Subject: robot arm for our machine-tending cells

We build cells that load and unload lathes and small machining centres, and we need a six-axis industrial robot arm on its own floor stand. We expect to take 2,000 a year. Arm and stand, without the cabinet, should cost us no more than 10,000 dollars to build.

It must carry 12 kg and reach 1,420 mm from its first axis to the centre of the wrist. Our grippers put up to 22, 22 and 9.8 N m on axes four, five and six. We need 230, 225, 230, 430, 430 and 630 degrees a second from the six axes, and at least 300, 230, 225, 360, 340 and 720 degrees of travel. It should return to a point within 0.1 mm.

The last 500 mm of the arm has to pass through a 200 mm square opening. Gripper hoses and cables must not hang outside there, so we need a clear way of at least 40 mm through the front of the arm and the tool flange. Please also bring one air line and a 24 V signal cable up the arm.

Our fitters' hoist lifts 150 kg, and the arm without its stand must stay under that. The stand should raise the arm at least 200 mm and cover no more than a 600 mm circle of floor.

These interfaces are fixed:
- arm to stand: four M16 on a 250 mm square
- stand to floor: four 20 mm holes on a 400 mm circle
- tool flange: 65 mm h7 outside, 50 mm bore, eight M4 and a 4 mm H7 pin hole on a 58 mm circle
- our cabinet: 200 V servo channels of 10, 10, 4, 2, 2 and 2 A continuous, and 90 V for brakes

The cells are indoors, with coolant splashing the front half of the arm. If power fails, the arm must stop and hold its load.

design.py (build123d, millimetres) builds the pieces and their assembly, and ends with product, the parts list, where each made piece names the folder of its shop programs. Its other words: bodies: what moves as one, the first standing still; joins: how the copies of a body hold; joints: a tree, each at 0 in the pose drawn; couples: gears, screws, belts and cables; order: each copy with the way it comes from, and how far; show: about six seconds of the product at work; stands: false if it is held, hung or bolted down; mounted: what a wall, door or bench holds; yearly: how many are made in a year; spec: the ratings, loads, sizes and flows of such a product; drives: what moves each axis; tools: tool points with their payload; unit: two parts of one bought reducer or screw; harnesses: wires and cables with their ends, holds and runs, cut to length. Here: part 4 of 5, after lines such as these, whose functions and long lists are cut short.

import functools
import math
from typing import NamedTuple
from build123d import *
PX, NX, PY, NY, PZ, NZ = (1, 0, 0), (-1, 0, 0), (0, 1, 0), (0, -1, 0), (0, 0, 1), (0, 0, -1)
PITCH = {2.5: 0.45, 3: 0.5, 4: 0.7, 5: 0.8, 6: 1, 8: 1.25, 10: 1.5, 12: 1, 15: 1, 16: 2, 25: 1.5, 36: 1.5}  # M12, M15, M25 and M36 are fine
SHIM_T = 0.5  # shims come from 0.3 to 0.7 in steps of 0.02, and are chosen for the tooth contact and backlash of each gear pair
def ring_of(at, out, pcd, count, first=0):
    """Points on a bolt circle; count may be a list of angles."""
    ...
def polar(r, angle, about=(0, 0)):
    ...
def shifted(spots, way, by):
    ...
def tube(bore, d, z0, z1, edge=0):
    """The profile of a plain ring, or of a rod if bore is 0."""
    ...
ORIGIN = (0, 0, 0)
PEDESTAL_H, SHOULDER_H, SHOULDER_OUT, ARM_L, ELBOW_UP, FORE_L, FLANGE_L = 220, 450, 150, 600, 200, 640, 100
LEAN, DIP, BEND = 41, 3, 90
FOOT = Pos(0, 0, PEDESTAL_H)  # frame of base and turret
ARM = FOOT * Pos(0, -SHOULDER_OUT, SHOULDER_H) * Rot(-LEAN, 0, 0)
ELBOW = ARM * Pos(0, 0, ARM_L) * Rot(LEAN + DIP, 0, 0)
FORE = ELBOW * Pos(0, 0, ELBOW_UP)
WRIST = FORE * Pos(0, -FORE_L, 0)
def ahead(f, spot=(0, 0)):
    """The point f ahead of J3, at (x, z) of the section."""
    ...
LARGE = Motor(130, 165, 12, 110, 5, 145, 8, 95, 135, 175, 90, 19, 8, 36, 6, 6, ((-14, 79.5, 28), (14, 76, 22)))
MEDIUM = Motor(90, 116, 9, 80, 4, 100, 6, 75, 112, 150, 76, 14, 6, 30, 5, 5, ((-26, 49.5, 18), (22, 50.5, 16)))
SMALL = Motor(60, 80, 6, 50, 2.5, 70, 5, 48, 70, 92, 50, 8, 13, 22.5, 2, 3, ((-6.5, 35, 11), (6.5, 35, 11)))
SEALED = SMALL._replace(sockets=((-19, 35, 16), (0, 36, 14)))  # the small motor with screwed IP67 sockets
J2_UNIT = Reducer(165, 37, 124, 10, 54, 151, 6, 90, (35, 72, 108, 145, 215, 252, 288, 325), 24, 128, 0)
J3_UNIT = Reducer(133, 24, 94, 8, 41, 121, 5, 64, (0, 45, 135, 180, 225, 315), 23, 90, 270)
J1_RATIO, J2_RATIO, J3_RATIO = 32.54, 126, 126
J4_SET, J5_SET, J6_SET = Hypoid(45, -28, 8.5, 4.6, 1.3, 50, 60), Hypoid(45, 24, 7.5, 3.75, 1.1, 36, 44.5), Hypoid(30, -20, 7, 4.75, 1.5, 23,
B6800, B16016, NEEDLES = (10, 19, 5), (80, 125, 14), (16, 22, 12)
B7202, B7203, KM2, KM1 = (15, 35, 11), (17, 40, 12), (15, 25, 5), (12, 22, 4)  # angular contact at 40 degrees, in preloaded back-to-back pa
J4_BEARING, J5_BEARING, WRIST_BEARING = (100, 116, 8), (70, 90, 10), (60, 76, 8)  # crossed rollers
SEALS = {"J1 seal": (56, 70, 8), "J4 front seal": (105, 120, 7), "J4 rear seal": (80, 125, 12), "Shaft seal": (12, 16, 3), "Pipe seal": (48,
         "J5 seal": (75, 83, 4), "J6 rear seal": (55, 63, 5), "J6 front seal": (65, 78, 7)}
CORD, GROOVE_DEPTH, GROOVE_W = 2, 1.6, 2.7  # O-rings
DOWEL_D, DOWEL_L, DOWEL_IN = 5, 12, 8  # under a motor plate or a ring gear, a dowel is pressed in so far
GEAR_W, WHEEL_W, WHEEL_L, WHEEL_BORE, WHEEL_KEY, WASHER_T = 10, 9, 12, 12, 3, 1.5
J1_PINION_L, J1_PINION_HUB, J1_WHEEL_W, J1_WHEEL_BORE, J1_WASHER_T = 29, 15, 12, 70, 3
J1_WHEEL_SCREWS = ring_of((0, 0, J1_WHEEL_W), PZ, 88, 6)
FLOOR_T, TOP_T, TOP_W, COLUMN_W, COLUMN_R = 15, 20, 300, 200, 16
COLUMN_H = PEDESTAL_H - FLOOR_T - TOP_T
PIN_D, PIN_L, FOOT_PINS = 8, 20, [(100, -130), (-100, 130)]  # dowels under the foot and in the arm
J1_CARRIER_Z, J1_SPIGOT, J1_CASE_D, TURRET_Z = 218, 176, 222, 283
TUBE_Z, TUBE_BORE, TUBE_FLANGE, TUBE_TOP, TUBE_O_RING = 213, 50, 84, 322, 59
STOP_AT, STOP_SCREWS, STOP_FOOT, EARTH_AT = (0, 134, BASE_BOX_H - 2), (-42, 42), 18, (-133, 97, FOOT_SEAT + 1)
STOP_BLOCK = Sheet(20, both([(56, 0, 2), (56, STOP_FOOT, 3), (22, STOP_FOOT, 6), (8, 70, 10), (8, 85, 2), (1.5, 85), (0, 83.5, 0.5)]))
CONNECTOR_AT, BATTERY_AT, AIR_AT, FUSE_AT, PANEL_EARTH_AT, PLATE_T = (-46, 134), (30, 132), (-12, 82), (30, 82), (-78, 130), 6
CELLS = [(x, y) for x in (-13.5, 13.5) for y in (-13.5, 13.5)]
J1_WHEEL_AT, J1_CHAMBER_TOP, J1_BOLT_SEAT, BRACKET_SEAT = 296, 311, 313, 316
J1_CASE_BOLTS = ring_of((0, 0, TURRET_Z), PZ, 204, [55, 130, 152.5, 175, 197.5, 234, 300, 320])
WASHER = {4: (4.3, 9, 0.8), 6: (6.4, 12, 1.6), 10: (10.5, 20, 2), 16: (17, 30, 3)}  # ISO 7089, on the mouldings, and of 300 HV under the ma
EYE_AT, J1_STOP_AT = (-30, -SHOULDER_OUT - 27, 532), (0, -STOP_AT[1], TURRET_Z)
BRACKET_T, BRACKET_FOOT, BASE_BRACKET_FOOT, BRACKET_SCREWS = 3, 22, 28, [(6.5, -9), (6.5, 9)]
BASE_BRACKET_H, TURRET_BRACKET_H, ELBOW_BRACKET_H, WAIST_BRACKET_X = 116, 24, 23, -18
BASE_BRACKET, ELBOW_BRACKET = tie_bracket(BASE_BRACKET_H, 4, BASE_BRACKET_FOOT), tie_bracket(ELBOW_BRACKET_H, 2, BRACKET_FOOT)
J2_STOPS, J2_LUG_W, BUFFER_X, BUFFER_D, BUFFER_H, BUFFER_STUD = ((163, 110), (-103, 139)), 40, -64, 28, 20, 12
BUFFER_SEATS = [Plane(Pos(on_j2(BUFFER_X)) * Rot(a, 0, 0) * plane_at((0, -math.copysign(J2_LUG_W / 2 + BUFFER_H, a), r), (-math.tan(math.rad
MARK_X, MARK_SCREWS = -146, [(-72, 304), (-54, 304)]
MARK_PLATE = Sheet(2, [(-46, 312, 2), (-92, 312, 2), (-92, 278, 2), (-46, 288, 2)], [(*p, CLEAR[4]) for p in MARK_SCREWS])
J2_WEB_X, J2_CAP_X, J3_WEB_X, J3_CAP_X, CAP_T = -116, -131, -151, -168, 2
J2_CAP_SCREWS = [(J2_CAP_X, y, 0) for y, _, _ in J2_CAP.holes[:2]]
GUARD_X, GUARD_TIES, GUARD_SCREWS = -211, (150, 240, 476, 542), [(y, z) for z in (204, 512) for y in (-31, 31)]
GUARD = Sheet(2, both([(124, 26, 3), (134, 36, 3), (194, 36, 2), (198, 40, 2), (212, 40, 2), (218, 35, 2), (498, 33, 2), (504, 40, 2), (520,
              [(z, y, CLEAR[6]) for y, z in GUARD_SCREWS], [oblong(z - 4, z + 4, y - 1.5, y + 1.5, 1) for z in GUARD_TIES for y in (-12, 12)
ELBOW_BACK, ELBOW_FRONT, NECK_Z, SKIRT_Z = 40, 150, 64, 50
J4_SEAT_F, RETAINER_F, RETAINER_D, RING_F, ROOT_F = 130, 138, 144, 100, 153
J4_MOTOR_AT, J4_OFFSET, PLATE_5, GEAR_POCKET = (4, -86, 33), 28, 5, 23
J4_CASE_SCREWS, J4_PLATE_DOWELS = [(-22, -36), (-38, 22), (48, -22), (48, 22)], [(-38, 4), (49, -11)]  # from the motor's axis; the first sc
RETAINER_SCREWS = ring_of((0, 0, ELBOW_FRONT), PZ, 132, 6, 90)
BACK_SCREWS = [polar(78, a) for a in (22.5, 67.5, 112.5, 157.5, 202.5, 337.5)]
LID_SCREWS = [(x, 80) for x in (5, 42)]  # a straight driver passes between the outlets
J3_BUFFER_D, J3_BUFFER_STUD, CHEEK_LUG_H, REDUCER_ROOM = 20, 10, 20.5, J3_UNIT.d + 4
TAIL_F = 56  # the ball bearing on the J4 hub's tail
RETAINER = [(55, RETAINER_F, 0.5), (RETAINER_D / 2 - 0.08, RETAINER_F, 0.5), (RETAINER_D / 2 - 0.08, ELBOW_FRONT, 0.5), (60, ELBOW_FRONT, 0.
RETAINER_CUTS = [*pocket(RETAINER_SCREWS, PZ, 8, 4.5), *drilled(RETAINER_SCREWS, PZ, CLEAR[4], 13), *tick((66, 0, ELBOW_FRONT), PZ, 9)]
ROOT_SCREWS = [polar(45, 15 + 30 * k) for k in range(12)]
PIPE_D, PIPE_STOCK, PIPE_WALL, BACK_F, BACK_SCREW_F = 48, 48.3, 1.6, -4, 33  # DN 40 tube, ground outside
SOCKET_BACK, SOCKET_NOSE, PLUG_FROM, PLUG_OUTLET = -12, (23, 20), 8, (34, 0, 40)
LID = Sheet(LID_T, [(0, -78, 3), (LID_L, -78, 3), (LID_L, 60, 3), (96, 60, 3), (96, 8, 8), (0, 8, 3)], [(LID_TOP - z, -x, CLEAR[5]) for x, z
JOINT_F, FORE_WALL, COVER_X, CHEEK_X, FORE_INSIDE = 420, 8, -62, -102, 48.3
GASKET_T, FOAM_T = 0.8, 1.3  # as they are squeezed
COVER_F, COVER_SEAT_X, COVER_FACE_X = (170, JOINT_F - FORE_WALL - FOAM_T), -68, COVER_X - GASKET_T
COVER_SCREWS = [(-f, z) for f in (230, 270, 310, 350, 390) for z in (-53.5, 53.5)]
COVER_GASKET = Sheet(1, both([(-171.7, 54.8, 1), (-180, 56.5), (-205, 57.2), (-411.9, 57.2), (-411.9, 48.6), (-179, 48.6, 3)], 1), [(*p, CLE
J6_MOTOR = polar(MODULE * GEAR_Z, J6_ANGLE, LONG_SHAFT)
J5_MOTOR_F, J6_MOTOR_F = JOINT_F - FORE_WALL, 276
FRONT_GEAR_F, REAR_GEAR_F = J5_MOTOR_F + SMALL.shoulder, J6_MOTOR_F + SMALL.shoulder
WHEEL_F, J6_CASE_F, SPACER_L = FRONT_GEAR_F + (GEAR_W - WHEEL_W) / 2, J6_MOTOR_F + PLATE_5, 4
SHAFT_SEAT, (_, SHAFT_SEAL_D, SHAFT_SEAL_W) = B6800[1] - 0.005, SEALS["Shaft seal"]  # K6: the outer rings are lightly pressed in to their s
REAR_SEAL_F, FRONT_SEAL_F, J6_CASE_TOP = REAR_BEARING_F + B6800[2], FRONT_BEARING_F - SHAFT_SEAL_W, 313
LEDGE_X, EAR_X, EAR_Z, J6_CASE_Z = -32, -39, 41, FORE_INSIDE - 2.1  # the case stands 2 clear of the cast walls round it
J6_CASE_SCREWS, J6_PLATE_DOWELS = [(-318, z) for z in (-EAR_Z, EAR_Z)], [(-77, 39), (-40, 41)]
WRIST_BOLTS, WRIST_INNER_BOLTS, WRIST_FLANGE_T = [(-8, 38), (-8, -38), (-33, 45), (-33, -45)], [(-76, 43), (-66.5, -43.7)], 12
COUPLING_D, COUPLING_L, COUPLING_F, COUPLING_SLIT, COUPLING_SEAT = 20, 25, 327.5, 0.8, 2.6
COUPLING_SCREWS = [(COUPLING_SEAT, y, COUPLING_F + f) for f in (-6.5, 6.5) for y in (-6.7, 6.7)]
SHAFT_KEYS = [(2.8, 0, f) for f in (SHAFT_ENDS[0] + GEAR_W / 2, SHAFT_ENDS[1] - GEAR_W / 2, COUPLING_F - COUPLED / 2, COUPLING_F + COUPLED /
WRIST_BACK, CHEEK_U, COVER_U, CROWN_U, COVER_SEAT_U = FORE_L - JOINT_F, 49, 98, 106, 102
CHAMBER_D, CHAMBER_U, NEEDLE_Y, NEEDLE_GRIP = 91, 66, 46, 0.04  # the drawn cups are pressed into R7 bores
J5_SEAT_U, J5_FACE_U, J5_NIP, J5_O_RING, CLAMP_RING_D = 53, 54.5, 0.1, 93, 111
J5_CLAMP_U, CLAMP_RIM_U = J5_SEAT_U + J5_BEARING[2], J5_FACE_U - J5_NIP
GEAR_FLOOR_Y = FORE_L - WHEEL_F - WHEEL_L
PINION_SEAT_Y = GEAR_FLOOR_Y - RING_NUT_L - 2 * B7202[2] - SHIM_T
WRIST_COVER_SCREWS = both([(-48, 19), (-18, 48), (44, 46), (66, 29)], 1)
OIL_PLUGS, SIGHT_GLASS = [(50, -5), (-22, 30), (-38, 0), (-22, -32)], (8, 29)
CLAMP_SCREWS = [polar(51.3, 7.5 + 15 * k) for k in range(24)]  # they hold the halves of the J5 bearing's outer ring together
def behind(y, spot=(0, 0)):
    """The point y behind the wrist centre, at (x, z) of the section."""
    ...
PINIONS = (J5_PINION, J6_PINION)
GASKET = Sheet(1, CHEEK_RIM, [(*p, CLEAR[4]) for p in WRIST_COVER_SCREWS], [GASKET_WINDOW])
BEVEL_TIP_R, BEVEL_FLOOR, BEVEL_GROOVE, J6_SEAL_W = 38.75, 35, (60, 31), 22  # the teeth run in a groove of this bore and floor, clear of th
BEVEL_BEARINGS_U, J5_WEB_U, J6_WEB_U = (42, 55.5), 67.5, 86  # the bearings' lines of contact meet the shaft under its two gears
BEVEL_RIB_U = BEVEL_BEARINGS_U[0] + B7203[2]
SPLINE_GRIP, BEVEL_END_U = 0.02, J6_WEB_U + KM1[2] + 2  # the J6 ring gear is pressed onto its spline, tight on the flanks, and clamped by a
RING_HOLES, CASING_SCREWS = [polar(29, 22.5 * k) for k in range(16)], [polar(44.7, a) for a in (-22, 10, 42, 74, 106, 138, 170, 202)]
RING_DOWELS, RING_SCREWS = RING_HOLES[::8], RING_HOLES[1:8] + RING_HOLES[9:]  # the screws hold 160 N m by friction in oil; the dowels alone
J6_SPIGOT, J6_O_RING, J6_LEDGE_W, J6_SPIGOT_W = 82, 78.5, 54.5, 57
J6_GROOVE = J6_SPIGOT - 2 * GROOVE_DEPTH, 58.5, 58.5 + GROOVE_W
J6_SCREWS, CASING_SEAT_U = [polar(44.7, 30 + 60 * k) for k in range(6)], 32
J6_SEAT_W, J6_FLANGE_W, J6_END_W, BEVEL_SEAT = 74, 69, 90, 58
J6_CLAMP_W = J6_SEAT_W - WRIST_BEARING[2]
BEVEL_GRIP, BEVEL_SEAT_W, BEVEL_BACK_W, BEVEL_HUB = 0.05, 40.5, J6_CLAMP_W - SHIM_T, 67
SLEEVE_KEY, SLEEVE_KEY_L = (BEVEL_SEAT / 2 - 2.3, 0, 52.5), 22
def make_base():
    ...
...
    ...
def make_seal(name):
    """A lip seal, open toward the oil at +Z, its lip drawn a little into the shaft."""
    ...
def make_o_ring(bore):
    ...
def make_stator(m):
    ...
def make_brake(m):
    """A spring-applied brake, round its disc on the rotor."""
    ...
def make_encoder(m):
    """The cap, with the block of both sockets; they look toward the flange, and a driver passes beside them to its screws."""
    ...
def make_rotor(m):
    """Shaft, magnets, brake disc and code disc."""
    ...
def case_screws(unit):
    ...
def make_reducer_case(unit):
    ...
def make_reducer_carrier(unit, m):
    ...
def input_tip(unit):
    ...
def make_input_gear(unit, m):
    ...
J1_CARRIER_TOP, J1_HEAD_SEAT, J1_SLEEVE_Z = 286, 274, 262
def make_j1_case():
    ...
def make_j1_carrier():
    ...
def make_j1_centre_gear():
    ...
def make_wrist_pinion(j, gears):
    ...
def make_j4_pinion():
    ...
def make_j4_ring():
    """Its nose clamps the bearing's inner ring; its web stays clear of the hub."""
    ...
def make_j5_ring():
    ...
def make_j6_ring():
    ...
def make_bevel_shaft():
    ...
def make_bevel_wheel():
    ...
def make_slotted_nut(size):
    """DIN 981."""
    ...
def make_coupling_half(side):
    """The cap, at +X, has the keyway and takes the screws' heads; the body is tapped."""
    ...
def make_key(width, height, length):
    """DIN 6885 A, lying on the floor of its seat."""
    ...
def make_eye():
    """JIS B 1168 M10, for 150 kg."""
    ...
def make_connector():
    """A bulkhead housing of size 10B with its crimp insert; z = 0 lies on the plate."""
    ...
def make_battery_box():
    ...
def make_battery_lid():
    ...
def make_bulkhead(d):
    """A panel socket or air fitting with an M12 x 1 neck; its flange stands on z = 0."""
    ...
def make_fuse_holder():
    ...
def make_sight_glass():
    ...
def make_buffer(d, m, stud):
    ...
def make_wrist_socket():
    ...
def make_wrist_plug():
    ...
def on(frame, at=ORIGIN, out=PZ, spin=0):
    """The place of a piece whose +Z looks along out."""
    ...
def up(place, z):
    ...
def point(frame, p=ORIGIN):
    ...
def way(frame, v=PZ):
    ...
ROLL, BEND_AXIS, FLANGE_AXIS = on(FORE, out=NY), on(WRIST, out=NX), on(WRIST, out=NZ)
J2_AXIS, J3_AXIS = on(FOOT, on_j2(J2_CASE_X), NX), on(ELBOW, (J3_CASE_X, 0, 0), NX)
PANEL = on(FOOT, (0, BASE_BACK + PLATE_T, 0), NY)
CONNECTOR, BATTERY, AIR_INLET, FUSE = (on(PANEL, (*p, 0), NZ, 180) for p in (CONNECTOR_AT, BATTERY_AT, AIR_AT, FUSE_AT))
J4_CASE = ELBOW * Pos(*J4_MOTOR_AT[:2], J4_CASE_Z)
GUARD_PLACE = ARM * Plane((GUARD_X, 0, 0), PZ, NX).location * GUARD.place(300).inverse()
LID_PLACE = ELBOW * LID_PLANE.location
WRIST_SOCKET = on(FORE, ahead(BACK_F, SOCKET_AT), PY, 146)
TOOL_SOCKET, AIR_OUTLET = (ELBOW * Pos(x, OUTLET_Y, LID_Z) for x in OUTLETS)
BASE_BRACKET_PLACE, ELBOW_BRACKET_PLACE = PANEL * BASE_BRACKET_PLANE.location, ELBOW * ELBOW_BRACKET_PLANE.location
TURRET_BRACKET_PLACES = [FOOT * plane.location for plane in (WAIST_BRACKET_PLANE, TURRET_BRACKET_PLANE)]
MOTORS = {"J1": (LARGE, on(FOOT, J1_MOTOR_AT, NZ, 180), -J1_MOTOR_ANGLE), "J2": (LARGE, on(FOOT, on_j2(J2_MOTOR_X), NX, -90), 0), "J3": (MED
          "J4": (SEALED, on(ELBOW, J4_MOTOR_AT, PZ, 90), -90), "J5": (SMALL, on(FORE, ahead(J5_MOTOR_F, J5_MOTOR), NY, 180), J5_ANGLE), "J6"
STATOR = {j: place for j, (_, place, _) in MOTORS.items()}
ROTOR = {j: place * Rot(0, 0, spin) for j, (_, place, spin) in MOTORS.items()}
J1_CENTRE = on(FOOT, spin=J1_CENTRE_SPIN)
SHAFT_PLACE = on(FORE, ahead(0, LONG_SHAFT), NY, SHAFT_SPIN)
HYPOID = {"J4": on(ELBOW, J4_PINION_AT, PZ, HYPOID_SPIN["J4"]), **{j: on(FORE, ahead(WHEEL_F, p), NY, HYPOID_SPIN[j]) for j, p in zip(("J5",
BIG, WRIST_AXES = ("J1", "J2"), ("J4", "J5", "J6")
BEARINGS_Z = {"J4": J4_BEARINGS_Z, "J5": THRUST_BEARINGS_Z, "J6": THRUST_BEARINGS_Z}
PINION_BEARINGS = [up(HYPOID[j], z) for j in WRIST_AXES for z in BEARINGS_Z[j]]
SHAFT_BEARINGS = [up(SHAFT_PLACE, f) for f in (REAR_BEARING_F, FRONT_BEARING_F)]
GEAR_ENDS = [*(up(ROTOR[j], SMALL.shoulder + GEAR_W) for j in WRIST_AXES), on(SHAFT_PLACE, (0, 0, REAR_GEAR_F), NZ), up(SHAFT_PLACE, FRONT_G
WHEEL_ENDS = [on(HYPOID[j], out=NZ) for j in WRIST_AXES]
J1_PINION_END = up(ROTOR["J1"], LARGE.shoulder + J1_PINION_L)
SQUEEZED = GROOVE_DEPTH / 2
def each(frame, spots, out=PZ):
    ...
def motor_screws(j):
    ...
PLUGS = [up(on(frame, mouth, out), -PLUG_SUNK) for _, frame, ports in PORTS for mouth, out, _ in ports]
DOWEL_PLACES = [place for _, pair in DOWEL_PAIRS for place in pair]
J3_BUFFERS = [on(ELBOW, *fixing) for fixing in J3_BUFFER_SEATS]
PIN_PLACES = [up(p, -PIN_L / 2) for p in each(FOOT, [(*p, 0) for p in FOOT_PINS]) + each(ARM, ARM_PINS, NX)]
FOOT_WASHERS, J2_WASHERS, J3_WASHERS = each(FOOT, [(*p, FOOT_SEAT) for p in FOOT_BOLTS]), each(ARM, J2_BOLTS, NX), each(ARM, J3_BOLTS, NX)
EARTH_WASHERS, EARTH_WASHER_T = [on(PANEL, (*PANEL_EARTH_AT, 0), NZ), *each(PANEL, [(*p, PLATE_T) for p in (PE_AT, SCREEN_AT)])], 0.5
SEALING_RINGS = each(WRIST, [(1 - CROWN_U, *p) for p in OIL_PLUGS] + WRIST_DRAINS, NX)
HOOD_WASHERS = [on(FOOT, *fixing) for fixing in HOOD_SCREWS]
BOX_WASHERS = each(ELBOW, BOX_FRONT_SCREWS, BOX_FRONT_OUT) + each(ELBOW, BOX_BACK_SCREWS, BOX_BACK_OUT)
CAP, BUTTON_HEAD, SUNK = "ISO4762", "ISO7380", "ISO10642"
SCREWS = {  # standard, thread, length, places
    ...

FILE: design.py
    "Hood screw": (BUTTON_HEAD, 6, 16, [up(p, WASHER[6][2]) for p in HOOD_WASHERS]),
    "J2 output bolt": (CAP, 10, 30, [up(p, WASHER[10][2]) for p in J2_WASHERS]),
    "J3 output bolt": (CAP, 10, 30, [up(p, WASHER[10][2]) for p in J3_WASHERS]),
    "Cap screw": (CAP, 6, 12, each(ARM, shifted([*J2_CAP_SCREWS, (J3_CAP_X, 0, ARM_L)], NX, CAP_T), NX)),
    "Guard screw": (CAP, 6, 12, each(ARM, [(GUARD_X - GUARD.t, *p) for p in GUARD_SCREWS], NX)),
    "J3 case screw": (CAP, 5, 25, each(J3_AXIS, case_screws(J3_UNIT))),
    "J3 motor screw": (CAP, 6, 18, motor_screws("J3")),
    "J3 input screw": (CAP, 5, 35, [up(ROTOR["J3"], input_tip(J3_UNIT))]),
    "Elbow bracket screw": (CAP, 5, 12, each(ELBOW_BRACKET_PLACE, [(*p, ELBOW_BRACKET.t) for p in BRACKET_SCREWS])),
    "Base bracket screw": (CAP, 5, 10, each(BASE_BRACKET_PLACE, [(*p, BASE_BRACKET.t) for p in BRACKET_SCREWS])),
    "Retainer screw": (CAP, 4, 16, each(ROLL, shifted(RETAINER_SCREWS, NZ, RETAINER_CUTS[0].depth))),
    "J4 motor screw": (CAP, 5, 20, motor_screws("J4")),
    "J4 unit screw": (CAP, 5, 40, each(J4_CASE, [(*p, -PLATE_5) for p in J4_CASE_SCREWS], NZ)),
    "Back cover screw": (CAP, 5, 16, each(FORE, [ahead(BACK_SCREW_F, p) for p in BACK_SCREWS], PY)),
    "Lid screw": (CAP, 5, 12, each(ELBOW, [(x, LID.t - ELBOW_BACK, z) for x, z in LID_SCREWS], PY)),
    "Box front screw": (BUTTON_HEAD, 4, 10, [up(p, WASHER[4][2]) for p in BOX_WASHERS[:2]]),
    "Box back screw": (BUTTON_HEAD, 4, 8, [up(p, WASHER[4][2]) for p in BOX_WASHERS[2:]]),
    "Root screw": (CAP, 5, 65, each(ROLL, [(*p, RING_F) for p in ROOT_SCREWS], NZ)),
    "J5 motor screw": (CAP, 5, 12, motor_screws("J5")),
    "J6 motor screw": (CAP, 5, 20, motor_screws("J6")),
    "Gear case screw": (CAP, 4, 14, each(FORE, [(EAR_X, *p) for p in J6_CASE_SCREWS], NX)),
    "Coupling screw": (CAP, 2.5, 8, each(SHAFT_PLACE, COUPLING_SCREWS, PX)),
    "Gear screw": (BUTTON_HEAD, 3, 8, [up(p, WASHER_T) for p in GEAR_ENDS]),
    "Wheel screw": (BUTTON_HEAD, 5, 10, [up(p, WASHER_T) for p in WHEEL_ENDS]),
    "Wrist bolt": (CAP, 6, 22, each(FORE, [ahead(JOINT_F + WRIST_FLANGE_T, p) for p in WRIST_BOLTS], NY)),
    "Wrist inner bolt": (CAP, 5, 20, each(FORE, [ahead(J5_MOTOR_F, p) for p in WRIST_INNER_BOLTS], PY)),
    "Motor cover screw": (CAP, 4, 12, each(FORE, [(COVER_SEAT_X, *p) for p in COVER_SCREWS], NX)),
    "Clamp ring screw": (SUNK, 3, 12, each(BEND_AXIS, [(*p, CHEEK_U) for p in CLAMP_SCREWS], NZ)),
    "Wrist cover screw": (CAP, 4, 10, each(WRIST, [(-COVER_SEAT_U, *p) for p in WRIST_COVER_SCREWS], NX)),
    "Oil plug": (BUTTON_HEAD, 6, 8, [up(p, 1) for p in SEALING_RINGS[:len(OIL_PLUGS)]]),
    "Drain plug": (BUTTON_HEAD, 6, 6, [up(p, 1) for p in SEALING_RINGS[len(OIL_PLUGS):]]),
    "J5 ring screw": (SUNK, 4, 12, each(BEND_AXIS, [(*p, J5_WEB_U) for p in RING_SCREWS])),
    "Casing screw": (CAP, 4, 16, each(WRIST, [(-CASING_SEAT_U, *p) for p in CASING_SCREWS], PX)),
    "J6 housing screw": (CAP, 3, 14, each(FLANGE_AXIS, [(*p, J6_FLANGE_W) for p in J6_SCREWS])),
}


def at(places, piece):
    return [place * piece for place in places]


def screws(name):
    return at(SCREWS[name][3], make_screw(*SCREWS[name][:3]))


if __name__ == "__main__":
    assembly = Compound(children=[
        Location() * make_floor_plate(),  # Floor plate-1
        Pos(0, 0, FLOOR_T) * make_column(),  # Column-1
        Pos(0, 0, FLOOR_T + COLUMN_H) * make_top_plate(),  # Top plate-1
        FOOT * make_base(),  # Base-1
        *at(FOOT_WASHERS, make_washer(16)),  # Foot washer
        *at(PIN_PLACES, make_turned(tube(0, PIN_D, 0, PIN_L, 0.6))),  # Large dowel
        FOOT * make_cable_tube(),  # Cable tube-1
        up(FOOT, TUBE_Z - SQUEEZED) * make_o_ring(TUBE_O_RING),  # Tube O-ring-1
        up(on(FOOT, STOP_AT, NY), -STOP_BLOCK.t / 2) * make_stop_block(),  # Stop block-1
        PANEL * make_connector_plate(),  # Connector plate-1
        *at(EARTH_WASHERS, make_turned(tube(4.3, 8, 0, EARTH_WASHER_T))),  # Earth washer
        CONNECTOR * make_connector(),  # Base connector-1
        BATTERY * make_battery_box(),  # Battery box-1
        BATTERY * make_battery_lid(),  # Battery lid-1
        *at(each(BATTERY, [(*p, -47) for p in CELLS]), make_turned([(0, 0), (13, 0, 0.5), (13, 48.5, 0.5), (3.5, 48.5), (3.5, 50), (0, 50)])),  # Cell
        *at([AIR_INLET, AIR_OUTLET], make_bulkhead(4)),  # Air fitting
        TOOL_SOCKET * make_bulkhead(0),  # Tool socket-1
        FUSE * make_fuse_holder(),  # Fuse holder-1
        FOOT * make_j1_carrier(),  # J1 reducer carrier-1
        FOOT * make_j1_case(),  # J1 reducer case-1
        J1_CENTRE * make_j1_centre_gear(),  # J1 centre gear-1
        up(FOOT, J1_CARRIER_Z + SQUEEZED) * make_o_ring(J1_SPIGOT - 16),  # J1 carrier O-ring-1
        up(FOOT, TURRET_Z - SQUEEZED) * make_o_ring(J1_SPIGOT + 6),  # J1 case O-ring-1
        up(J1_CENTRE, J1_WHEEL_AT) * make_j1_wheel(),  # J1 wheel-1
        up(ROTOR["J1"], LARGE.shoulder) * make_j1_pinion(),  # J1 pinion-1
        J1_PINION_END * make_turned(tube(6.4, 24, 0, J1_WASHER_T)),  # J1 pinion washer-1
        FOOT * make_turret(),  # Turret-1
        on(FOOT, (0, 0, J1_CHAMBER_TOP + SEALS["J1 seal"][2]), NZ) * make_seal("J1 seal"),  # J1 seal-1
        FOOT * make_hood(),  # Hood-1
        *at(HOOD_WASHERS, make_washer(6)),  # Hood washer
        on(FOOT, EYE_AT, spin=-62) * make_eye(),  # Lifting eye-1
        on(FOOT, (MARK_X - MARK_PLATE.t, 0, 0), PX) * make_mark_plate(),  # Mark plate-1
        *at(TURRET_BRACKET_PLACES, make_turret_bracket()),  # Turret bracket
        *at([STATOR[j] for j in BIG], make_stator(LARGE)),  # Large stator
        *at([ROTOR[j] for j in BIG], make_rotor(LARGE)),  # Large rotor
        *at([STATOR[j] for j in BIG], make_brake(LARGE)),  # Large brake
        *at([STATOR[j] for j in BIG], make_encoder(LARGE)),  # Large encoder
        *at([up(STATOR[j], -SQUEEZED) for j in BIG], make_o_ring(LARGE.pilot + 3)),  # Large O-ring
        J2_AXIS * make_reducer_case(J2_UNIT),  # J2 reducer case-1
        J2_AXIS * Rot(0, 0, LEAN) * make_reducer_carrier(J2_UNIT, LARGE),  # J2 reducer carrier-1
        ROTOR["J2"] * make_input_gear(J2_UNIT, LARGE),  # J2 input gear-1
        up(J2_AXIS, SQUEEZED) * make_o_ring(J2_UNIT.spigot + 6),  # J2 case O-ring-1
        up(J2_AXIS, J2_UNIT.output - SQUEEZED) * make_o_ring(J2_UNIT.spigot - 10),  # J2 carrier O-ring-1
        ARM * make_lower_arm(),  # Lower arm-1
        *at(J2_WASHERS + J3_WASHERS, make_washer(10)),  # Output washer
        *at([FOOT * p.location for p in BUFFER_SEATS], make_buffer(BUFFER_D, 8, BUFFER_STUD)),  # J2 buffer
        *at(J3_BUFFERS, make_buffer(J3_BUFFER_D, 6, J3_BUFFER_STUD)),  # J3 buffer
        on(ARM, (J2_CAP_X, 0, 0), NX) * make_j2_cap(),  # J2 cap-1
        on(ARM, (J3_CAP_X, 0, ARM_L), NX) * make_j3_cap(),  # J3 cap-1
        GUARD_PLACE * make_cable_guard(),  # Cable guard-1
        J3_AXIS * make_reducer_case(J3_UNIT),  # J3 reducer case-1
        J3_AXIS * Rot(0, 0, LEAN + DIP) * make_reducer_carrier(J3_UNIT, MEDIUM),  # J3 reducer carrier-1
        ROTOR["J3"] * make_input_gear(J3_UNIT, MEDIUM),  # J3 input gear-1
        up(J3_AXIS, SQUEEZED) * make_o_ring(J3_UNIT.spigot + 6),  # J3 case O-ring-1
        up(J3_AXIS, J3_UNIT.output - SQUEEZED) * make_o_ring(J3_UNIT.spigot - 10),  # J3 carrier O-ring-1
        ELBOW * make_elbow_housing(),  # Elbow housing-1
        STATOR["J3"] * make_stator(MEDIUM),  # Medium stator-1
        ROTOR["J3"] * make_rotor(MEDIUM),  # Medium rotor-1
        STATOR["J3"] * make_brake(MEDIUM),  # Medium brake-1
        STATOR["J3"] * make_encoder(MEDIUM),  # Medium encoder-1
        up(STATOR["J3"], -SQUEEZED) * make_o_ring(MEDIUM.pilot + 3),  # Medium O-ring-1
        ELBOW_BRACKET_PLACE * make_elbow_bracket(),  # Elbow bracket-1
        BASE_BRACKET_PLACE * make_base_bracket(),  # Base bracket-1
        LID_PLACE * make_elbow_lid(),  # Elbow lid-1
        ELBOW * make_box_cover(),  # Box cover-1
        *at(BOX_WASHERS, make_washer(4)),  # Box washer
        FORE * make_back_cover(),  # Back cover-1
        WRIST_SOCKET * make_wrist_socket(),  # Wrist socket-1
        WRIST_SOCKET * make_wrist_plug(),  # Wrist plug-1
        ROLL * make_guide_pipe(),  # Guide pipe-1
        *at([STATOR[j] for j in WRIST_AXES], make_stator(SMALL)),  # Small stator
        *at([ROTOR[j] for j in WRIST_AXES], make_rotor(SMALL)),  # Small rotor
        *at([STATOR[j] for j in WRIST_AXES], make_brake(SMALL)),  # Small brake
        STATOR["J4"] * make_encoder(SEALED),  # Sealed encoder-1
        *at([STATOR["J5"], STATOR["J6"]], make_encoder(SMALL)),  # Small encoder
        *at([up(STATOR[j], -SQUEEZED) for j in WRIST_AXES], make_o_ring(SMALL.pilot + 3)),  # Small O-ring
        *at([up(ROTOR["J4"], SMALL.shoulder), up(ROTOR["J5"], SMALL.shoulder), up(SHAFT_PLACE, FRONT_GEAR_F)], make_pinion()),  # Pinion
        *at([up(ROTOR["J6"], SMALL.shoulder), up(SHAFT_PLACE, REAR_GEAR_F)], make_gear()),  # Gear
        *at(HYPOID.values(), make_wheel()),  # Wheel
        *at(GEAR_ENDS, make_turned(tube(3.2, 12, 0, WASHER_T))),  # Gear washer
        *at(WHEEL_ENDS, make_turned(tube(5.3, 18, 0, WASHER_T))),  # Wheel washer
        *at(PINION_BEARINGS, make_ring(B7202, True)),  # Pinion bearing inner
        *at(PINION_BEARINGS, make_ring(B7202, False)),  # Pinion bearing outer
        *at([up(HYPOID[j], BEARINGS_Z[j][0] - KM2[2]) for j in WRIST_AXES], make_slotted_nut(KM2)),  # Pinion nut
        J4_CASE * make_pinion_housing(),  # Pinion housing-1
        up(J4_CASE, -PLATE_5) * make_j4_motor_plate(),  # J4 motor plate-1
        HYPOID["J4"] * make_j4_pinion(),  # J4 hypoid pinion-1
        HYPOID["J4"] * make_j4_spacer(),  # J4 spacer-1
        ROLL * make_j4_ring(),  # J4 ring gear-1
        ROLL * make_j4_hub(),  # J4 hub-1
        up(ROLL, J4_SEAT_F) * make_ring(J4_BEARING, True),  # J4 bearing inner-1
        up(ROLL, J4_SEAT_F) * make_ring(J4_BEARING, False),  # J4 bearing outer-1
        ROLL * make_j4_retainer(),  # J4 retainer-1
        up(ROLL, RETAINER_F - SQUEEZED) * make_o_ring(J4_BEARING[1]),  # J4 O-ring-1
        up(ROLL, J4_SEAT_F - SHIM_T) * make_j4_shim(),  # J4 shim-1
        up(ROLL, TAIL_F) * make_ring(B16016, True),  # Tail bearing inner-1
        up(ROLL, TAIL_F) * make_ring(B16016, False),  # Tail bearing outer-1
        on(ROLL, (0, 0, RETAINER[-1][1] + SEALS["J4 front seal"][2]), NZ) * make_seal("J4 front seal"),  # J4 front seal-1
        up(ROLL, TAIL_F - SEALS["J4 rear seal"][2]) * make_seal("J4 rear seal"),  # J4 rear seal-1
        FORE * make_forearm(),  # Forearm-1
        FORE * make_motor_cover(),  # Motor cover-1
        on(FORE, (COVER_X + (COVER_GASKET.t - GASKET_T) / 2, 0, 0), NX) * make_cover_gasket(),  # Cover gasket-1
        up(ROLL, COVER_F[1]) * make_cover_seal(),  # Cover seal-1
        ROLL * make_pipe_bush(),  # Pipe bush-1
        up(ROLL, JOINT_F) * make_seal("Pipe seal"),  # Pipe seal-1
        FORE * make_gear_case(),  # Gear case-1
        up(ROLL, J6_MOTOR_F) * make_j6_motor_plate(),  # J6 motor plate-1
        SHAFT_PLACE * make_long_shaft(),  # Long shaft-1
        SHAFT_PLACE * make_stub_shaft(),  # Stub shaft-1
        SHAFT_PLACE * make_coupling_half(-1),  # Coupling body-1
        SHAFT_PLACE * make_coupling_half(1),  # Coupling cap-1
        *at([on(SHAFT_PLACE, (0, 0, REAR_SEAL_F + SHAFT_SEAL_W), NZ), up(SHAFT_PLACE, FRONT_SEAL_F)], make_seal("Shaft seal")),  # Shaft seal
        *at(DOWEL_PLACES, make_turned(tube(0, DOWEL_D, 0, DOWEL_L, 0.4))),  # Dowel

        *at(each(SHAFT_PLACE, SHAFT_KEYS, PX), make_key(2, 2, 6)),  # Shaft key
        *at([up(SHAFT_PLACE, f) for f in (REAR_GEAR_F + GEAR_W, FRONT_GEAR_F - SPACER_L)], make_spacer()),  # Spacer
        *at(SHAFT_BEARINGS, make_ring(B6800, True)),  # Shaft bearing inner
        *at(SHAFT_BEARINGS, make_ring(B6800, False)),  # Shaft bearing outer
        WRIST * make_wrist_housing(),  # Wrist housing-1
        HYPOID["J5"] * make_wrist_pinion("J5", J5_SET),  # J5 hypoid pinion-1
        HYPOID["J6"] * make_wrist_pinion("J6", J6_SET),  # J6 hypoid pinion-1
        *at([up(PINION_BEARINGS[1], -SHIM_T), *each(WRIST, [behind(PINION_SEAT_Y, p) for p in PINIONS], PY)], make_shim()),  # Shim
        *at(each(WRIST, [behind(NEEDLE_Y, p) for p in PINIONS], PY), make_turned(tube(*NEEDLES[:2], 0, NEEDLES[2], 0.6))),  # Needle bearing
        *at(each(WRIST, [behind(GEAR_FLOOR_Y, p) for p in PINIONS], NY), make_ring_nut()),  # Ring nut
        up(BEND_AXIS, J5_SEAT_U) * make_ring(J5_BEARING, True),  # J5 bearing inner-1
        up(BEND_AXIS, J5_SEAT_U) * make_ring(J5_BEARING, False),  # J5 bearing outer-1
        up(FLANGE_AXIS, J6_CLAMP_W) * make_ring(WRIST_BEARING, True),  # Wrist bearing inner-1
        up(FLANGE_AXIS, J6_CLAMP_W) * make_ring(WRIST_BEARING, False),  # Wrist bearing outer-1
        BEND_AXIS * make_j5_clamp_ring(),  # J5 clamp ring-1
        up(BEND_AXIS, J5_FACE_U - SQUEEZED) * make_o_ring(J5_O_RING),  # J5 O-ring-1
        up(BEND_AXIS, J5_CLAMP_U) * make_j5_shim(),  # J5 shim-1
        up(BEND_AXIS, CHEEK_U) * make_seal("J5 seal"),  # J5 seal-1
        BEND_AXIS * make_j5_hub(),  # J5 hub-1
        BEND_AXIS * make_j5_ring(),  # J5 ring gear-1
        BEND_AXIS * make_j6_ring(),  # J6 ring gear-1
        BEND_AXIS * make_bevel_shaft(),  # Bevel shaft-1
        on(BEND_AXIS, (0, 0, J6_WEB_U + KM1[2]), NZ) * make_slotted_nut(KM1),  # Bevel nut-1
        BEND_AXIS * make_turned(tube(B7203[0] + 0.1, 24, BEVEL_RIB_U, BEVEL_BEARINGS_U[1])),  # Bevel spacer-1
        *at([up(BEND_AXIS, u) for u in (BEVEL_BEARINGS_U[0] - SHIM_T, BEVEL_BEARINGS_U[1] + B7203[2])], make_turned(tube(B7203[0] + 0.1, 24, 0, SHIM_T))),  # Bevel shim
        *at([up(BEND_AXIS, u) for u in BEVEL_BEARINGS_U], make_ring(B7203, True)),  # Bevel bearing inner
        *at([up(BEND_AXIS, u) for u in BEVEL_BEARINGS_U], make_ring(B7203, False)),  # Bevel bearing outer
        up(BEND_AXIS, COVER_U + (GASKET_T - GASKET.t) / 2) * make_gasket(),  # Gasket-1
        WRIST * make_wrist_cover(),  # Wrist cover-1
        on(WRIST, (1 - CROWN_U, *SIGHT_GLASS), NX) * make_sight_glass(),  # Sight glass-1
        *at(SEALING_RINGS, make_turned(tube(6.2, 10, 0, 1))),  # Sealing ring
        *at(PLUGS, make_plug()),  # Taper plug
        WRIST * make_wrist_casing(),  # Wrist casing-1
        up(FLANGE_AXIS, J6_SEAL_W) * make_seal("J6 rear seal"),  # J6 rear seal-1
        FLANGE_AXIS * make_j6_clamp_ring(),  # J6 clamp ring-1
        FLANGE_AXIS * make_j6_housing(),  # J6 housing-1
        up(FLANGE_AXIS, BEVEL_BACK_W) * make_j6_shim(),  # J6 shim-1
        up(FLANGE_AXIS, J6_GROOVE[1] + GROOVE_W / 2) * make_o_ring(J6_O_RING),  # J6 O-ring-1
        on(FLANGE_AXIS, (0, 0, J6_END_W - 0.5), NZ) * make_seal("J6 front seal"),  # J6 front seal-1
        FLANGE_AXIS * make_output_sleeve(),  # Output sleeve-1
        FLANGE_AXIS * make_locknut(),  # Locknut-1
        on(FLANGE_AXIS, SLEEVE_KEY, PX) * make_key(4, 4, SLEEVE_KEY_L),  # Sleeve key-1
        FLANGE_AXIS * make_bevel_wheel(),  # Bevel wheel-1
        *screws("Foot bolt"),  # Foot bolt
        *screws("Tube screw"),  # Tube screw
        *screws("J1 carrier bolt"),  # J1 carrier bolt
        *screws("Stop screw"),  # Stop screw
        *screws("Panel screw"),  # Panel screw
        *screws("Connector screw"),  # Connector screw
        *screws("Battery screw"),  # Battery screw
        *screws("Earth screw"),  # Earth screw
        *screws("Panel earth screw"),  # Panel earth screw
        *screws("J1 wheel screw"),  # J1 wheel screw
        *screws("J1 case bolt"),  # J1 case bolt
        *screws("J1 stop bolt"),  # J1 stop bolt
        *screws("J1 pinion screw"),  # J1 pinion screw
        *screws("J1 motor screw"),  # J1 motor screw
        *screws("J2 motor screw"),  # J2 motor screw
        *screws("J2 input screw"),  # J2 input screw
        *screws("J2 case screw"),  # J2 case screw
        *screws("Mark screw"),  # Mark screw
        *screws("Turret bracket screw"),  # Turret bracket screw
        *screws("Hood screw"),  # Hood screw
        *screws("J2 output bolt"),  # J2 output bolt
        *screws("J3 output bolt"),  # J3 output bolt
        *screws("Cap screw"),  # Cap screw
        *screws("Guard screw"),  # Guard screw
        *screws("J3 case screw"),  # J3 case screw
        *screws("J3 motor screw"),  # J3 motor screw
        *screws("J3 input screw"),  # J3 input screw
        *screws("Elbow bracket screw"),  # Elbow bracket screw
        *screws("Base bracket screw"),  # Base bracket screw
        *screws("Retainer screw"),  # Retainer screw
        *screws("J4 motor screw"),  # J4 motor screw
        *screws("J4 unit screw"),  # J4 unit screw
        *screws("Back cover screw"),  # Back cover screw
        *screws("Lid screw"),  # Lid screw
        *screws("Box front screw"),  # Box front screw
        *screws("Box back screw"),  # Box back screw
        *screws("Root screw"),  # Root screw
        *screws("J5 motor screw"),  # J5 motor screw
        *screws("J6 motor screw"),  # J6 motor screw
        *screws("Gear case screw"),  # Gear case screw
        *screws("Coupling screw"),  # Coupling screw
        *screws("Gear screw"),  # Gear screw
        *screws("Wheel screw"),  # Wheel screw
        *screws("Wrist bolt"),  # Wrist bolt
        *screws("Wrist inner bolt"),  # Wrist inner bolt
        *screws("Motor cover screw"),  # Motor cover screw
        *screws("Clamp ring screw"),  # Clamp ring screw
        *screws("Wrist cover screw"),  # Wrist cover screw
        *screws("Oil plug"),  # Oil plug
        *screws("Drain plug"),  # Drain plug
        *screws("J5 ring screw"),  # J5 ring screw
        *screws("Casing screw"),  # Casing screw
        *screws("J6 housing screw"),  # J6 housing screw
    ])


# ---------------------------------------------------------------- wiring
# The cabinet holds all boards, and is left out. At the base connector it gives:
#   200 V three-phase from its six-axis amplifier, one channel and one cable a motor: J1 and J2 10 A, at which its overload trips (21 A for under a second at the joint's peak torque), J3 4 A (10), J4 to J6 2 A (6);
#     the large motors give 0.6 N m an ampere, so the joints' rated torque takes 8.5 A, and 178 V of back-EMF at J1's 4900 rpm;
#   90 V d.c. from its brake relay, 0.3 A a brake, on two more cores of each motor's cable;
#   5 V, 0.2 A, and one serial pair for each encoder, screened; the battery box keeps them counting with 6 V, through its 0.5 A fuse;
#   24 V, 1 A, three inputs and three outputs for the tool socket. Air for the tool has a hose of its own.
# The incoming earth goes to the motors and to the connector plate, and from there to the foot. The screens run from a pin of each encoder to an earth point of their own on that plate.
# Where J1 and J4 twist them, the motors' cores run loose and fine-stranded in a greased braid, without their jackets; only the thin screened cables and the hose keep theirs.
# The forearm has a harness of its own, which is changed from its socket in the back cover.
# The stop buttons on cabinet and pendant drop the amplifier's contactors and the brake relay; the springs then apply all six brakes.

MOTOR_COPY = {"J1": "Large {}-1", "J2": "Large {}-2", "J3": "Medium {}-1", "J4": "Small {}-1", "J5": "Small {}-2", "J6": "Small {}-3"}
WRIST_ENCODERS = {"J4": "Sealed encoder-1", "J5": "Small encoder-1", "J6": "Small encoder-2"}
LEADS = {LARGE: ("M23 6", "M12 8", 2.5, 10, 10), MEDIUM: ("M12 power 6", "M12 8", 0.75, 7.6, 4), SEALED: ("M12 power 6", "M8 8", 0.34, 5.6, 2),
         SMALL: ("Micro-Fit 2x3", "Nano-Fit 2x4", 0.34, 5.6, 2)}  # plugs, mm2, diameter, A; the open plugs lie in the sealed forearm
SLEEVE_COVER = "grey sleeve"
# Contacts in turn. An M23 power plug is marked 1, 2, earth, 4, 5, 6, and an M12 power plug 1 to 5 and earth: PE lies on the leading earth contact of each
CONTACTS = {"M23 6": ("U", "V", "PE", "BRAKE+", "BRAKE-", "W"), **dict.fromkeys(("M12 power 6", "Micro-Fit 2x3"), ("U", "V", "W", "BRAKE+", "BRAKE-", "PE"))}
IN_FOREARM, ENCODER_CABLE, ENCODER_D = ("J5", "J6"), "7x0.14 screened twisted-pair torsion robot cable", 4.5  # thin ETFE cores; the seventh is the screen's drain wire
FIRST_PIN = {"J5 power": 1, "J6 power": 7, "J5 encoder": 13, "J6 encoder": 20}  # in the back cover's socket
core_numbers = iter(range(1, 200))


def motor(j, parts=("stator", "brake", "encoder", "O-ring")):
    return [WRIST_ENCODERS[j] if part == "encoder" and j in WRIST_AXES else MOTOR_COPY[j].format(part) for part in parts]


def power_cores(j):
    """Net, colour and amperes, in the order of the motor's contacts."""
    plug, *_, amps = LEADS[MOTORS[j][0]]
    brake = " 0.5 mm2" * (j in BIG)
    cores = {"U": (f"{j} U", "brown", amps), "V": (f"{j} V", "black", amps), "W": (f"{j} W", "grey", amps),
             "PE": ("PE", "green-yellow", 0), "BRAKE+": ("BRAKE+", f"red{brake}", 0.3), "BRAKE-": ("BRAKE-", f"blue{brake}", 0.3)}
    return [cores[contact] for contact in CONTACTS[plug]]


def encoder_cores(j):
    return [("+5V", "red", 0.2), ("0V", "black", 0.2), (f"{j} DATA", "white", 0.02), (f"{j} /DATA", "blue", 0.02), ("BAT+", "pink", 0.01), ("BAT-", "grey", 0.01), ("SCREEN", "green", 0)]


def lead(kind, d, start, to, cores):
    return {"kind": kind, "d": d, "from": start, "to": "wrist" if to in FIRST_PIN else to,
            "cores": [[net, str(next(core_numbers)), str(k), colour, amps] for k, (net, colour, amps) in enumerate(cores, FIRST_PIN.get(to, 1))]}


def motor_leads(j):
    mm2, d, _ = LEADS[MOTORS[j][0]][2:]
    return [lead(f"6x{mm2} torsion robot cable", d, "waist fan", f"{j} power", power_cores(j)), lead(ENCODER_CABLE, ENCODER_D, "fan", f"{j} encoder", encoder_cores(j))]


def ending(copy, by, frame, spot, out, **words):
    return {"on": copy, "by": by, "at": point(frame, spot), "out": way(frame, out), **words}


def motor_ends(j):
    m = MOTORS[j][0]
    return {f"{j} {what}": ending(*motor(j, ["encoder"]), plug, STATOR[j], (x, y, -m.brake), PZ, keyed="each lead reaches its own motor only", **({"after": "Gear case screw-1"} if m is SMALL else {}),
                                  **({"exit": way(FOOT, (-1, 0.6 * (what == "power"), 0))} if j == "J1" else {"row": way(STATOR[j], PX)}))
            for what, plug, (x, y, _) in zip(("power", "encoder"), LEADS[m], m.sockets)}


def hold(frame, spot, along, tie=None, **words):
    return {"at": point(frame, spot), "along": way(frame, along), **({"tie": tie} if tie else {}), **words}


def run(start, length, end, *legs, cover=None):
    """legs: a frame, and the points in it that the fitter leads the run through."""
    via = [start, length, *(point(frame, p) for frame, *spots in legs for p in spots), end]
    return {"via": via, "cover": cover} if cover else via


# The power cables' jackets end under the waist's tie, and the others in a fan behind the base connector. The nets that all six motors share meet in splices there. Power and signals go to modules of their own, the signals twisted.
TOOL_SIGNALS = zip(("RI1", "RI2", "RI3", "RO1", "RO2", "RO3"), ("white", "green", "yellow", "grey", "pink", "red"))
CABLES = [*(cable for j in MOTORS for cable in motor_leads(j)), lead("8x0.14 screened torsion robot cable", 4.9, "fan", "tool", [("+24V", "brown", 1), ("24V return", "blue", 1), *((*signal, 0.2) for signal in TOOL_SIGNALS)])]
SHARED = {"BRAKE+": ("base.19", "0.5 mm2 red", 1.8), "BRAKE-": ("base.20", "0.5 mm2 blue", 1.8), "PE": ("base.21", "2.5 mm2 green-yellow", 0),  # pin 21 is the frame's earth screw
          "+5V": ("signal.21", "0.5 mm2 red", 1.2), "0V": ("signal.22", "0.5 mm2 black", 1.2), "BAT+": ("fuse.2", "0.25 mm2 pink", 0.06), "BAT-": ("battery.2", "0.25 mm2 grey", 0.06),
          "SCREEN": ("signal.23", "0.5 mm2 green", 0)}
SPLICES = {net: f"splice {k}" for k, net in enumerate(SHARED, 1)}
power_pins, signal_pins = (iter([f"{module}.{k}" for k in range(1, 21)]) for module in ("base", "signal"))
TAILS = [[net, f"{cable['from']}.{core}", f"{SPLICES[net]}.1" if net in SHARED else next(signal_pins if cable["from"] == "fan" else power_pins),
          (colour if "mm2" in colour else f"{cable['kind'].split()[0].partition('x')[2]} mm2 {colour}") + " flex" * (cable["from"] != "fan"), amps] for cable in CABLES for net, core, _, colour, amps in cable["cores"]]
FAN_AT = (CONNECTOR_AT[0], 84, 99)
HARNESSES = [
    {"name": "Arm", "after": "Wrist plug-1",
     "ends": {"base": ending("Connector plate-1", "heavy-duty 21", CONNECTOR, (0, 10, -8), NZ, drawn="Base connector-1", amps=16),
              "signal": ending("Connector plate-1", "heavy-duty 25", CONNECTOR, (0, -16, -8), NZ, drawn="Base connector-1", amps=4),
              "earth": ending("Panel earth screw-2", "ring M4", EARTH_WASHERS[1], (0, 0, EARTH_WASHER_T), PY, row=list(NY)),
              "screens": ending("Panel earth screw-3", "ring M4", EARTH_WASHERS[2], (0, 0, EARTH_WASHER_T), NX, row=list(NY)),
              "fan": hold(FOOT, FAN_AT, NY, by="strip"), "fuse": ending("Fuse holder-1", "solder", FUSE, (0, 0, -32), NZ, row=list(PX), pitch=5),
              **{splice: hold(FOOT, (FAN_AT[0] + 7 * (k - 3), 130, 92), PY, by="splice") for k, splice in enumerate(SPLICES.values())},
              "battery": ending("Battery box-1", "lead", BATTERY, (0, 0, -50), NZ),
              "air in": ending("Air fitting-1", "fitting", AIR_INLET, (0, 0, -12), NZ), "air out": ending("Air fitting-2", "fitting", AIR_OUTLET, (0, 0, -12), NZ),
              "tool": ending("Tool socket-1", "mould", TOOL_SOCKET, (0, 0, -12), NZ),
              "waist fan": hold(FOOT, (0, 0, 350), PZ, by="strip", body="turret"), "wrist": ending("Wrist socket-1", "M23 26", WRIST_SOCKET, PLUG_OUTLET, PX, drawn="Wrist plug-1", amps=7.5),
              **{name: plug for j in MOTORS if j not in IN_FOREARM for name, plug in motor_ends(j).items()}},
     "holds": {"foot": hold(BASE_BRACKET_PLACE, (BASE_BRACKET_FOOT + 15, 0, BASE_BRACKET_H - 7.5), PZ, "Base bracket-1"),
               "waist": hold(TURRET_BRACKET_PLACES[0], (BRACKET_FOOT + 15, 0, -WAIST_BRACKET_X), PY, "Turret bracket-1"),
               "turret": hold(TURRET_BRACKET_PLACES[1], (BRACKET_FOOT + 12.5, 0, TURRET_BRACKET_H - 6), PY, "Turret bracket-2"),
               **{f"arm {k}": hold(GUARD_PLACE * GUARD.place(z), (z, 0, -12.5), PX, "Cable guard-1") for k, z in enumerate(GUARD_TIES, 1)},
               "elbow": hold(ELBOW_BRACKET_PLACE, (BRACKET_FOOT + 12.5, 0, ELBOW_BRACKET_H - 7.5), NZ, "Elbow bracket-1"),
               "neck": hold(ELBOW, (-77, -31, 106), PY)},
     "runs": [run("base", 92, "fan"), run("signal", 78, "fan", cover="twisted"), run("earth", 115, "fan"), run("screens", 135, "fan"),
              run("fan", 33, "foot"), *(run("fan", 52 + 2 * k, splice) for k, splice in enumerate(SPLICES.values())), run("battery", 115, "fan"), run("fuse", 115, "fan"), run("air in", 155, "foot"),
              run("foot", 830, "waist fan", (FOOT, (-62, -20, 85), (-15, -85, 58), (65, -55, 40), (68, 22, 62), (14, 25, 135), (0, 0, 215), (0, 0, 310)), cover="braid"), run("waist fan", 30, "waist"),
              run("waist", 260, "J1 power", (FOOT, (-5, 35, 440), (5, 95, 425), (50, 115, 420))), run("waist", 175, "J1 encoder", (FOOT, (5, 30, 425), (20, 78, 432))),
              run("waist", 148, "J2 power", (FOOT, (-3, -22, 422), (15, -65, 436))), run("waist", 190, "J2 encoder", (FOOT, (-3, -18, 440), (20, -66, 463))),
              run("waist", 250, "turret", (FOOT, (-8, 22, 422), (-42, 50, 418), (-72, 42, 360)), cover=SLEEVE_COVER),
              run("turret", 500, "arm 1", (FOOT, (-180, 50, 320), (-220, -10, 302), (-222, -76, 341), (-208, -105, 405), (-192, -101, 475)), cover=SLEEVE_COVER),
              run("arm 1", 88, "arm 2", cover=SLEEVE_COVER), run("arm 2", 237, "arm 3", cover=SLEEVE_COVER), run("arm 3", 72, "arm 4", cover=SLEEVE_COVER),
              run("arm 4", 520, "elbow", (ARM, (-255, -5, 580), (-330, -35, 572), (-335, -95, 570), (-250, -112, 584)), cover=SLEEVE_COVER),
              run("elbow", 69, "neck"),
              run("elbow", 182, "J4 power", (ELBOW, (-84, -105, 104), (-76, -132, 65), (-52, -124, 32))), run("elbow", 205, "J4 encoder", (ELBOW, (-80, -102, 104), (-74, -128, 65), (-56, -108, 22))),
              run("neck", 135, "J3 power", (ELBOW, (-62, 14, 85), (-32, 26, 53))), run("neck", 135, "J3 encoder", (ELBOW, (-62, 0, 85), (-32, -20, 54))),
              run("neck", 212, "tool", (ELBOW, (-58, 8, 80), (-45, 38, 42), (-15, 56, 20))), run("neck", 272, "air out", (ELBOW, (-60, 12, 80), (-45, 48, 35), (0, 66, 8), (42, 60, 20))),
              run("neck", 110, "wrist", (FORE, ahead(-28, (-68, -88))), cover="sleeve")],
     "wires": [*TAILS, *([net, f"{SPLICES[net]}.1", *feed] for net, feed in SHARED.items()), ["CELLS+", "battery.1", "fuse.1", "0.75 mm2 red", 0.06],
               ["PE", f"{SPLICES['PE']}.1", "earth.1", "2.5 mm2 green-yellow"], ["SCREEN", f"{SPLICES['SCREEN']}.1", "screens.1", "0.75 mm2 green"]],
     "cables": [*CABLES, {"kind": "PU hose 6x4", "d": 6, "from": "air in", "to": "air out"}]},
    {"name": "Forearm", "after": "Back cover screw-1",
     "ends": {"socket": ending("Wrist socket-1", "mould", WRIST_SOCKET, (0, 0, SOCKET_BACK), NZ), **{name: plug for j in IN_FOREARM for name, plug in motor_ends(j).items()}},
     "holds": {"forearm": hold(FORE, ahead(345, polar(33.5, -120)), NY, "Pipe bush-1"), "J6": hold(FORE, ahead(258, (J6_MOTOR[0], -27.6)), PY)},
     "runs": [run("socket", 420, "forearm", (FORE, ahead(50, polar(30.7, -70)), ahead(120, polar(30.7, 10)), ahead(195, polar(36, 70)), ahead(250, polar(36, 0)), ahead(295, polar(33, -80))), cover="braid"),
              run("forearm", 100, "J5 power", (FORE, ahead(385, (-34, -40)))), run("forearm", 135, "J5 encoder", (FORE, ahead(390, (-40, -41)))),
              run("forearm", 235, "J6", (FORE, ahead(390, (-22, -36)), ahead(392, (-56, -42)), ahead(345, (-84, -36))), cover="braid"),
              run("J6", 46, "J6 power"), run("J6", 47, "J6 encoder")],
     "wires": [[net, f"socket.{FIRST_PIN[f'{j} power'] + k}", f"{j} power.{k + 1}", f"0.34 mm2 PTFE flex 600 V {colour}", amps] for j in IN_FOREARM for k, (net, colour, amps) in enumerate(power_cores(j))],
     "cables": [{"kind": ENCODER_CABLE, "d": ENCODER_D, "from": "socket", "to": f"{j} encoder",
                 "cores": [[net, str(FIRST_PIN[f"{j} encoder"] + k), str(k + 1), colour, amps] for k, (net, colour, amps) in enumerate(encoder_cores(j))]} for j in IN_FOREARM]},
    {"name": "Earth lead",
     "ends": {"foot": ending("Earth screw-1", "ring M6", FOOT, EARTH_AT, NX, row=list(PZ)),
              "panel": ending("Panel earth screw-1", "ring M4", PANEL, (*PANEL_EARTH_AT, -EARTH_WASHER_T), (-1, 0.6, 0), row=list(PY))},
     "runs": [run("foot", 228, "panel", (FOOT, (-156, 116, 42), (-142, 152, 95), (-118, 186, 140)))],
     "wires": [["PE", "foot.1", "panel.1", "4 mm2 green-yellow"]]},
]


# ---------------------------------------------------------------- pieces

YELLOW, BLACK, WHITE, BARE, PLATED, BLUED = "#f6d818 paint", "#2b2c2e paint", "#ece6e1 paint", "steel", "zinc steel", "blackened steel"
A356, IRON, GEAR_STEEL, C45, S235, DC01 = "aluminium A356", "ductile iron", "case-hardening steel 16MnCr5", "steel C45", "mild steel S235", "steel DC01"
STAINLESS, POM = "stainless steel 304", "acetal (POM)"
MADE = {
    (S235, WHITE): ["Floor plate", "Column", "Top plate"],
    (A356, BLACK): ["Base"],
    (IRON, YELLOW): ["Turret"],
    (A356, YELLOW): ["Lower arm", "Elbow housing", "Back cover", "Forearm", "Motor cover", "Wrist housing", "Wrist cover", "Wrist casing"],
    (A356, "aluminium"): ["Pinion housing", "Gear case"],
    ("ABS", "#f6d818 plastic"): ["Hood", "Box cover"],
    (DC01, YELLOW): ["Mark plate", "J2 cap", "J3 cap"],
    (S235, YELLOW): ["Turret bracket", "Cable guard", "Elbow bracket", "Elbow lid"],
    (S235, BLACK): ["Connector plate", "Base bracket", "Stop block"],
    (S235, PLATED): ["J4 motor plate", "J6 motor plate"],
    (STAINLESS, "stainless steel"): ["Guide pipe", "Shim", "J4 shim", "J5 shim", "J6 shim"],
    (GEAR_STEEL, BARE): ["J1 wheel", "J1 pinion", "Pinion", "Gear", "Wheel"],
    (C45, BLUED): ["Cable tube", "Locknut", "J4 hub", "Long shaft", "Stub shaft", "Spacer", "J4 spacer", "Ring nut", "J6 clamp ring", "J6 housing", "Output sleeve"],
    (C45, YELLOW): ["J5 hub", "J5 clamp ring", "J4 retainer"],
    (POM, "black plastic"): ["Pipe bush"],
    ("rubber NBR", "grey rubber"): ["Gasket", "Cover gasket"],
    ("foam", "black rubber"): ["Cover seal"],
}


def thread(m, z0, z1, spots=(ORIGIN,), male=False, pitch=None):
    return [{"male": male, "d": m, "pitch": pitch or PITCH[m], "from": [*p[:2], z0], "to": [*p[:2], z1]} for p in spots]


def bought(name, grams, finish=BARE, material="steel", threads=()):
    return {"bought": name, "grams": grams, "finish": finish, "material": material, **({"threads": threads} if threads else {})}


def motor_pieces(size, m, rating, grams):
    name = f"AC servo motor 200 V {rating}, frame {m.frame}, with shaft seal, 90 V holding brake and absolute encoder"
    return {f"{size} stator": bought(name, grams[0], "black paint"), f"{size} rotor": bought(name, grams[1], threads=thread(m.end_screw, m.tip, m.tip - 3 * m.end_screw)),
            f"{size} brake": bought(name, grams[2], "black paint"), f"{size} encoder": bought(name, grams[3], "#c8202a plastic", "PBT-GF30"), f"{size} O-ring": {"bought": f"ORING {m.pilot + 3}x{CORD}"}}


def reducer_pieces(j, unit, name, grams):
    return {f"{j} reducer case": bought(name, grams[0], BLACK), f"{j} input gear": bought(name, grams[2]),
            f"{j} reducer carrier": bought(name, grams[1], threads=thread(10, unit.output, unit.output - 18, ring_of(ORIGIN, PZ, unit.out_pcd, unit.out_angles))),
            f"{j} case O-ring": {"bought": f"ORING {unit.spigot + 6}x{CORD}"}, f"{j} carrier O-ring": {"bought": f"ORING {unit.spigot - 10}x{CORD}"}}


def hypoid_pieces(j, gears, grams):
    name = f"hypoid gear set {gears.teeth}:1, ring gear {2 * gears.r1:g} and pinion shaft, hardened, cut to order and lapped as a pair"
    return {f"{j} hypoid pinion": bought(name, grams[0], threads=thread(5, 0.5, 12) + thread(KM2[0], WHEEL_L, BEARINGS_Z[j][0] + 1.5, male=True)), f"{j} ring gear": bought(name, grams[1])}


J1_UNIT_NAME, BEVEL_SET = f"hollow cycloidal reducer of size RV-50C, {J1_RATIO}:1, 490 N m, sealed, drilled to order", "mitre gear set 38:38, module 2, hardened, cut to order and lapped as a pair"
CONNECTOR_NAME = "heavy-duty bulkhead connector size 10B, earthed frame with crimp modules of 8 x 16 A 400 V, 12 x 10 A 250 V and 25 x 4 A 50 V"
COUPLING_NAME = f"two-piece rigid clamp coupling {SMALL.shaft} x {COUPLING_D} x {COUPLING_L}, with keyway"
BATTERY_NAME = "panel battery box for 4 C cells, 6 V, with contacts and lid"
SMALL_PIECES = motor_pieces("Small", SMALL, "0.35 kW 0.65 N m, to 6000 rpm", (650, 200, 400, 120))
PIECES = {
    **{name: {"folder": name.lower().replace(" ", "_"), "material": material, "finish": finish} for (material, finish), names in MADE.items() for name in names},
    **{name: {"bought": f"{standard} M{m}x{length}", "finish": BLUED} for name, (standard, m, length, _) in SCREWS.items()},
    **motor_pieces("Large", LARGE, "2.5 kW 8 N m 13 A, to 5500 rpm", (5200, 1800, 2200, 400)),
    **motor_pieces("Medium", MEDIUM, "1 kW 2.5 N m, to 5000 rpm", (2100, 600, 900, 300)),
    **SMALL_PIECES, "Sealed encoder": SMALL_PIECES["Small encoder"],
    "J1 reducer carrier": bought(J1_UNIT_NAME, 7400), "J1 reducer case": bought(J1_UNIT_NAME, 7200, BLACK, threads=thread(10, TURRET_Z, TURRET_Z - 22, J1_CASE_BOLTS)),
    "J1 centre gear": bought(J1_UNIT_NAME, 800, threads=thread(4, J1_WHEEL_AT, J1_CARRIER_TOP + 1, J1_WHEEL_SCREWS)),
    "Tube O-ring": {"bought": f"ORING {TUBE_O_RING}x{CORD}"}, "J1 carrier O-ring": {"bought": f"ORING {J1_SPIGOT - 16}x{CORD}"}, "J1 case O-ring": {"bought": f"ORING {J1_SPIGOT + 6}x{CORD}"},
    **reducer_pieces("J2", J2_UNIT, f"cycloidal reducer of size UA25, {J2_RATIO}:1, 500 N m, sealed, drilled to order", (2600, 4200, 190)),
    **reducer_pieces("J3", J3_UNIT, f"cycloidal reducer of size RV-25N, {J3_RATIO}:1, 245 N m, sealed, drilled to order", (1500, 2300, 120)),
    **hypoid_pieces("J4", J4_SET, (165, 600)), **hypoid_pieces("J5", J5_SET, (370, 180)), **hypoid_pieces("J6", J6_SET, (380, 140)),
    "Bevel shaft": bought(BEVEL_SET, 245, threads=thread(KM1[0], J6_WEB_U - 1.5, BEVEL_END_U, male=True)), "Bevel wheel": bought(BEVEL_SET, 225),
    "Bevel nut": bought("locknut DIN 981 KM 1, M12 x 1", 7, threads=thread(KM1[0], 0, KM1[2])), "Coupling cap": bought(COUPLING_NAME, 21, BLUED),
    "Coupling body": bought(COUPLING_NAME, 23, BLUED, threads=[{"male": False, "d": 2.5, "pitch": PITCH[2.5], "from": [-COUPLING_SLIT / 2, y, f], "to": [-7, y, f]} for _, y, f in COUPLING_SCREWS]),
    **{f"Shaft bearing {ring}": {"bought": "BEARING 6800"} for ring in ("inner", "outer")},
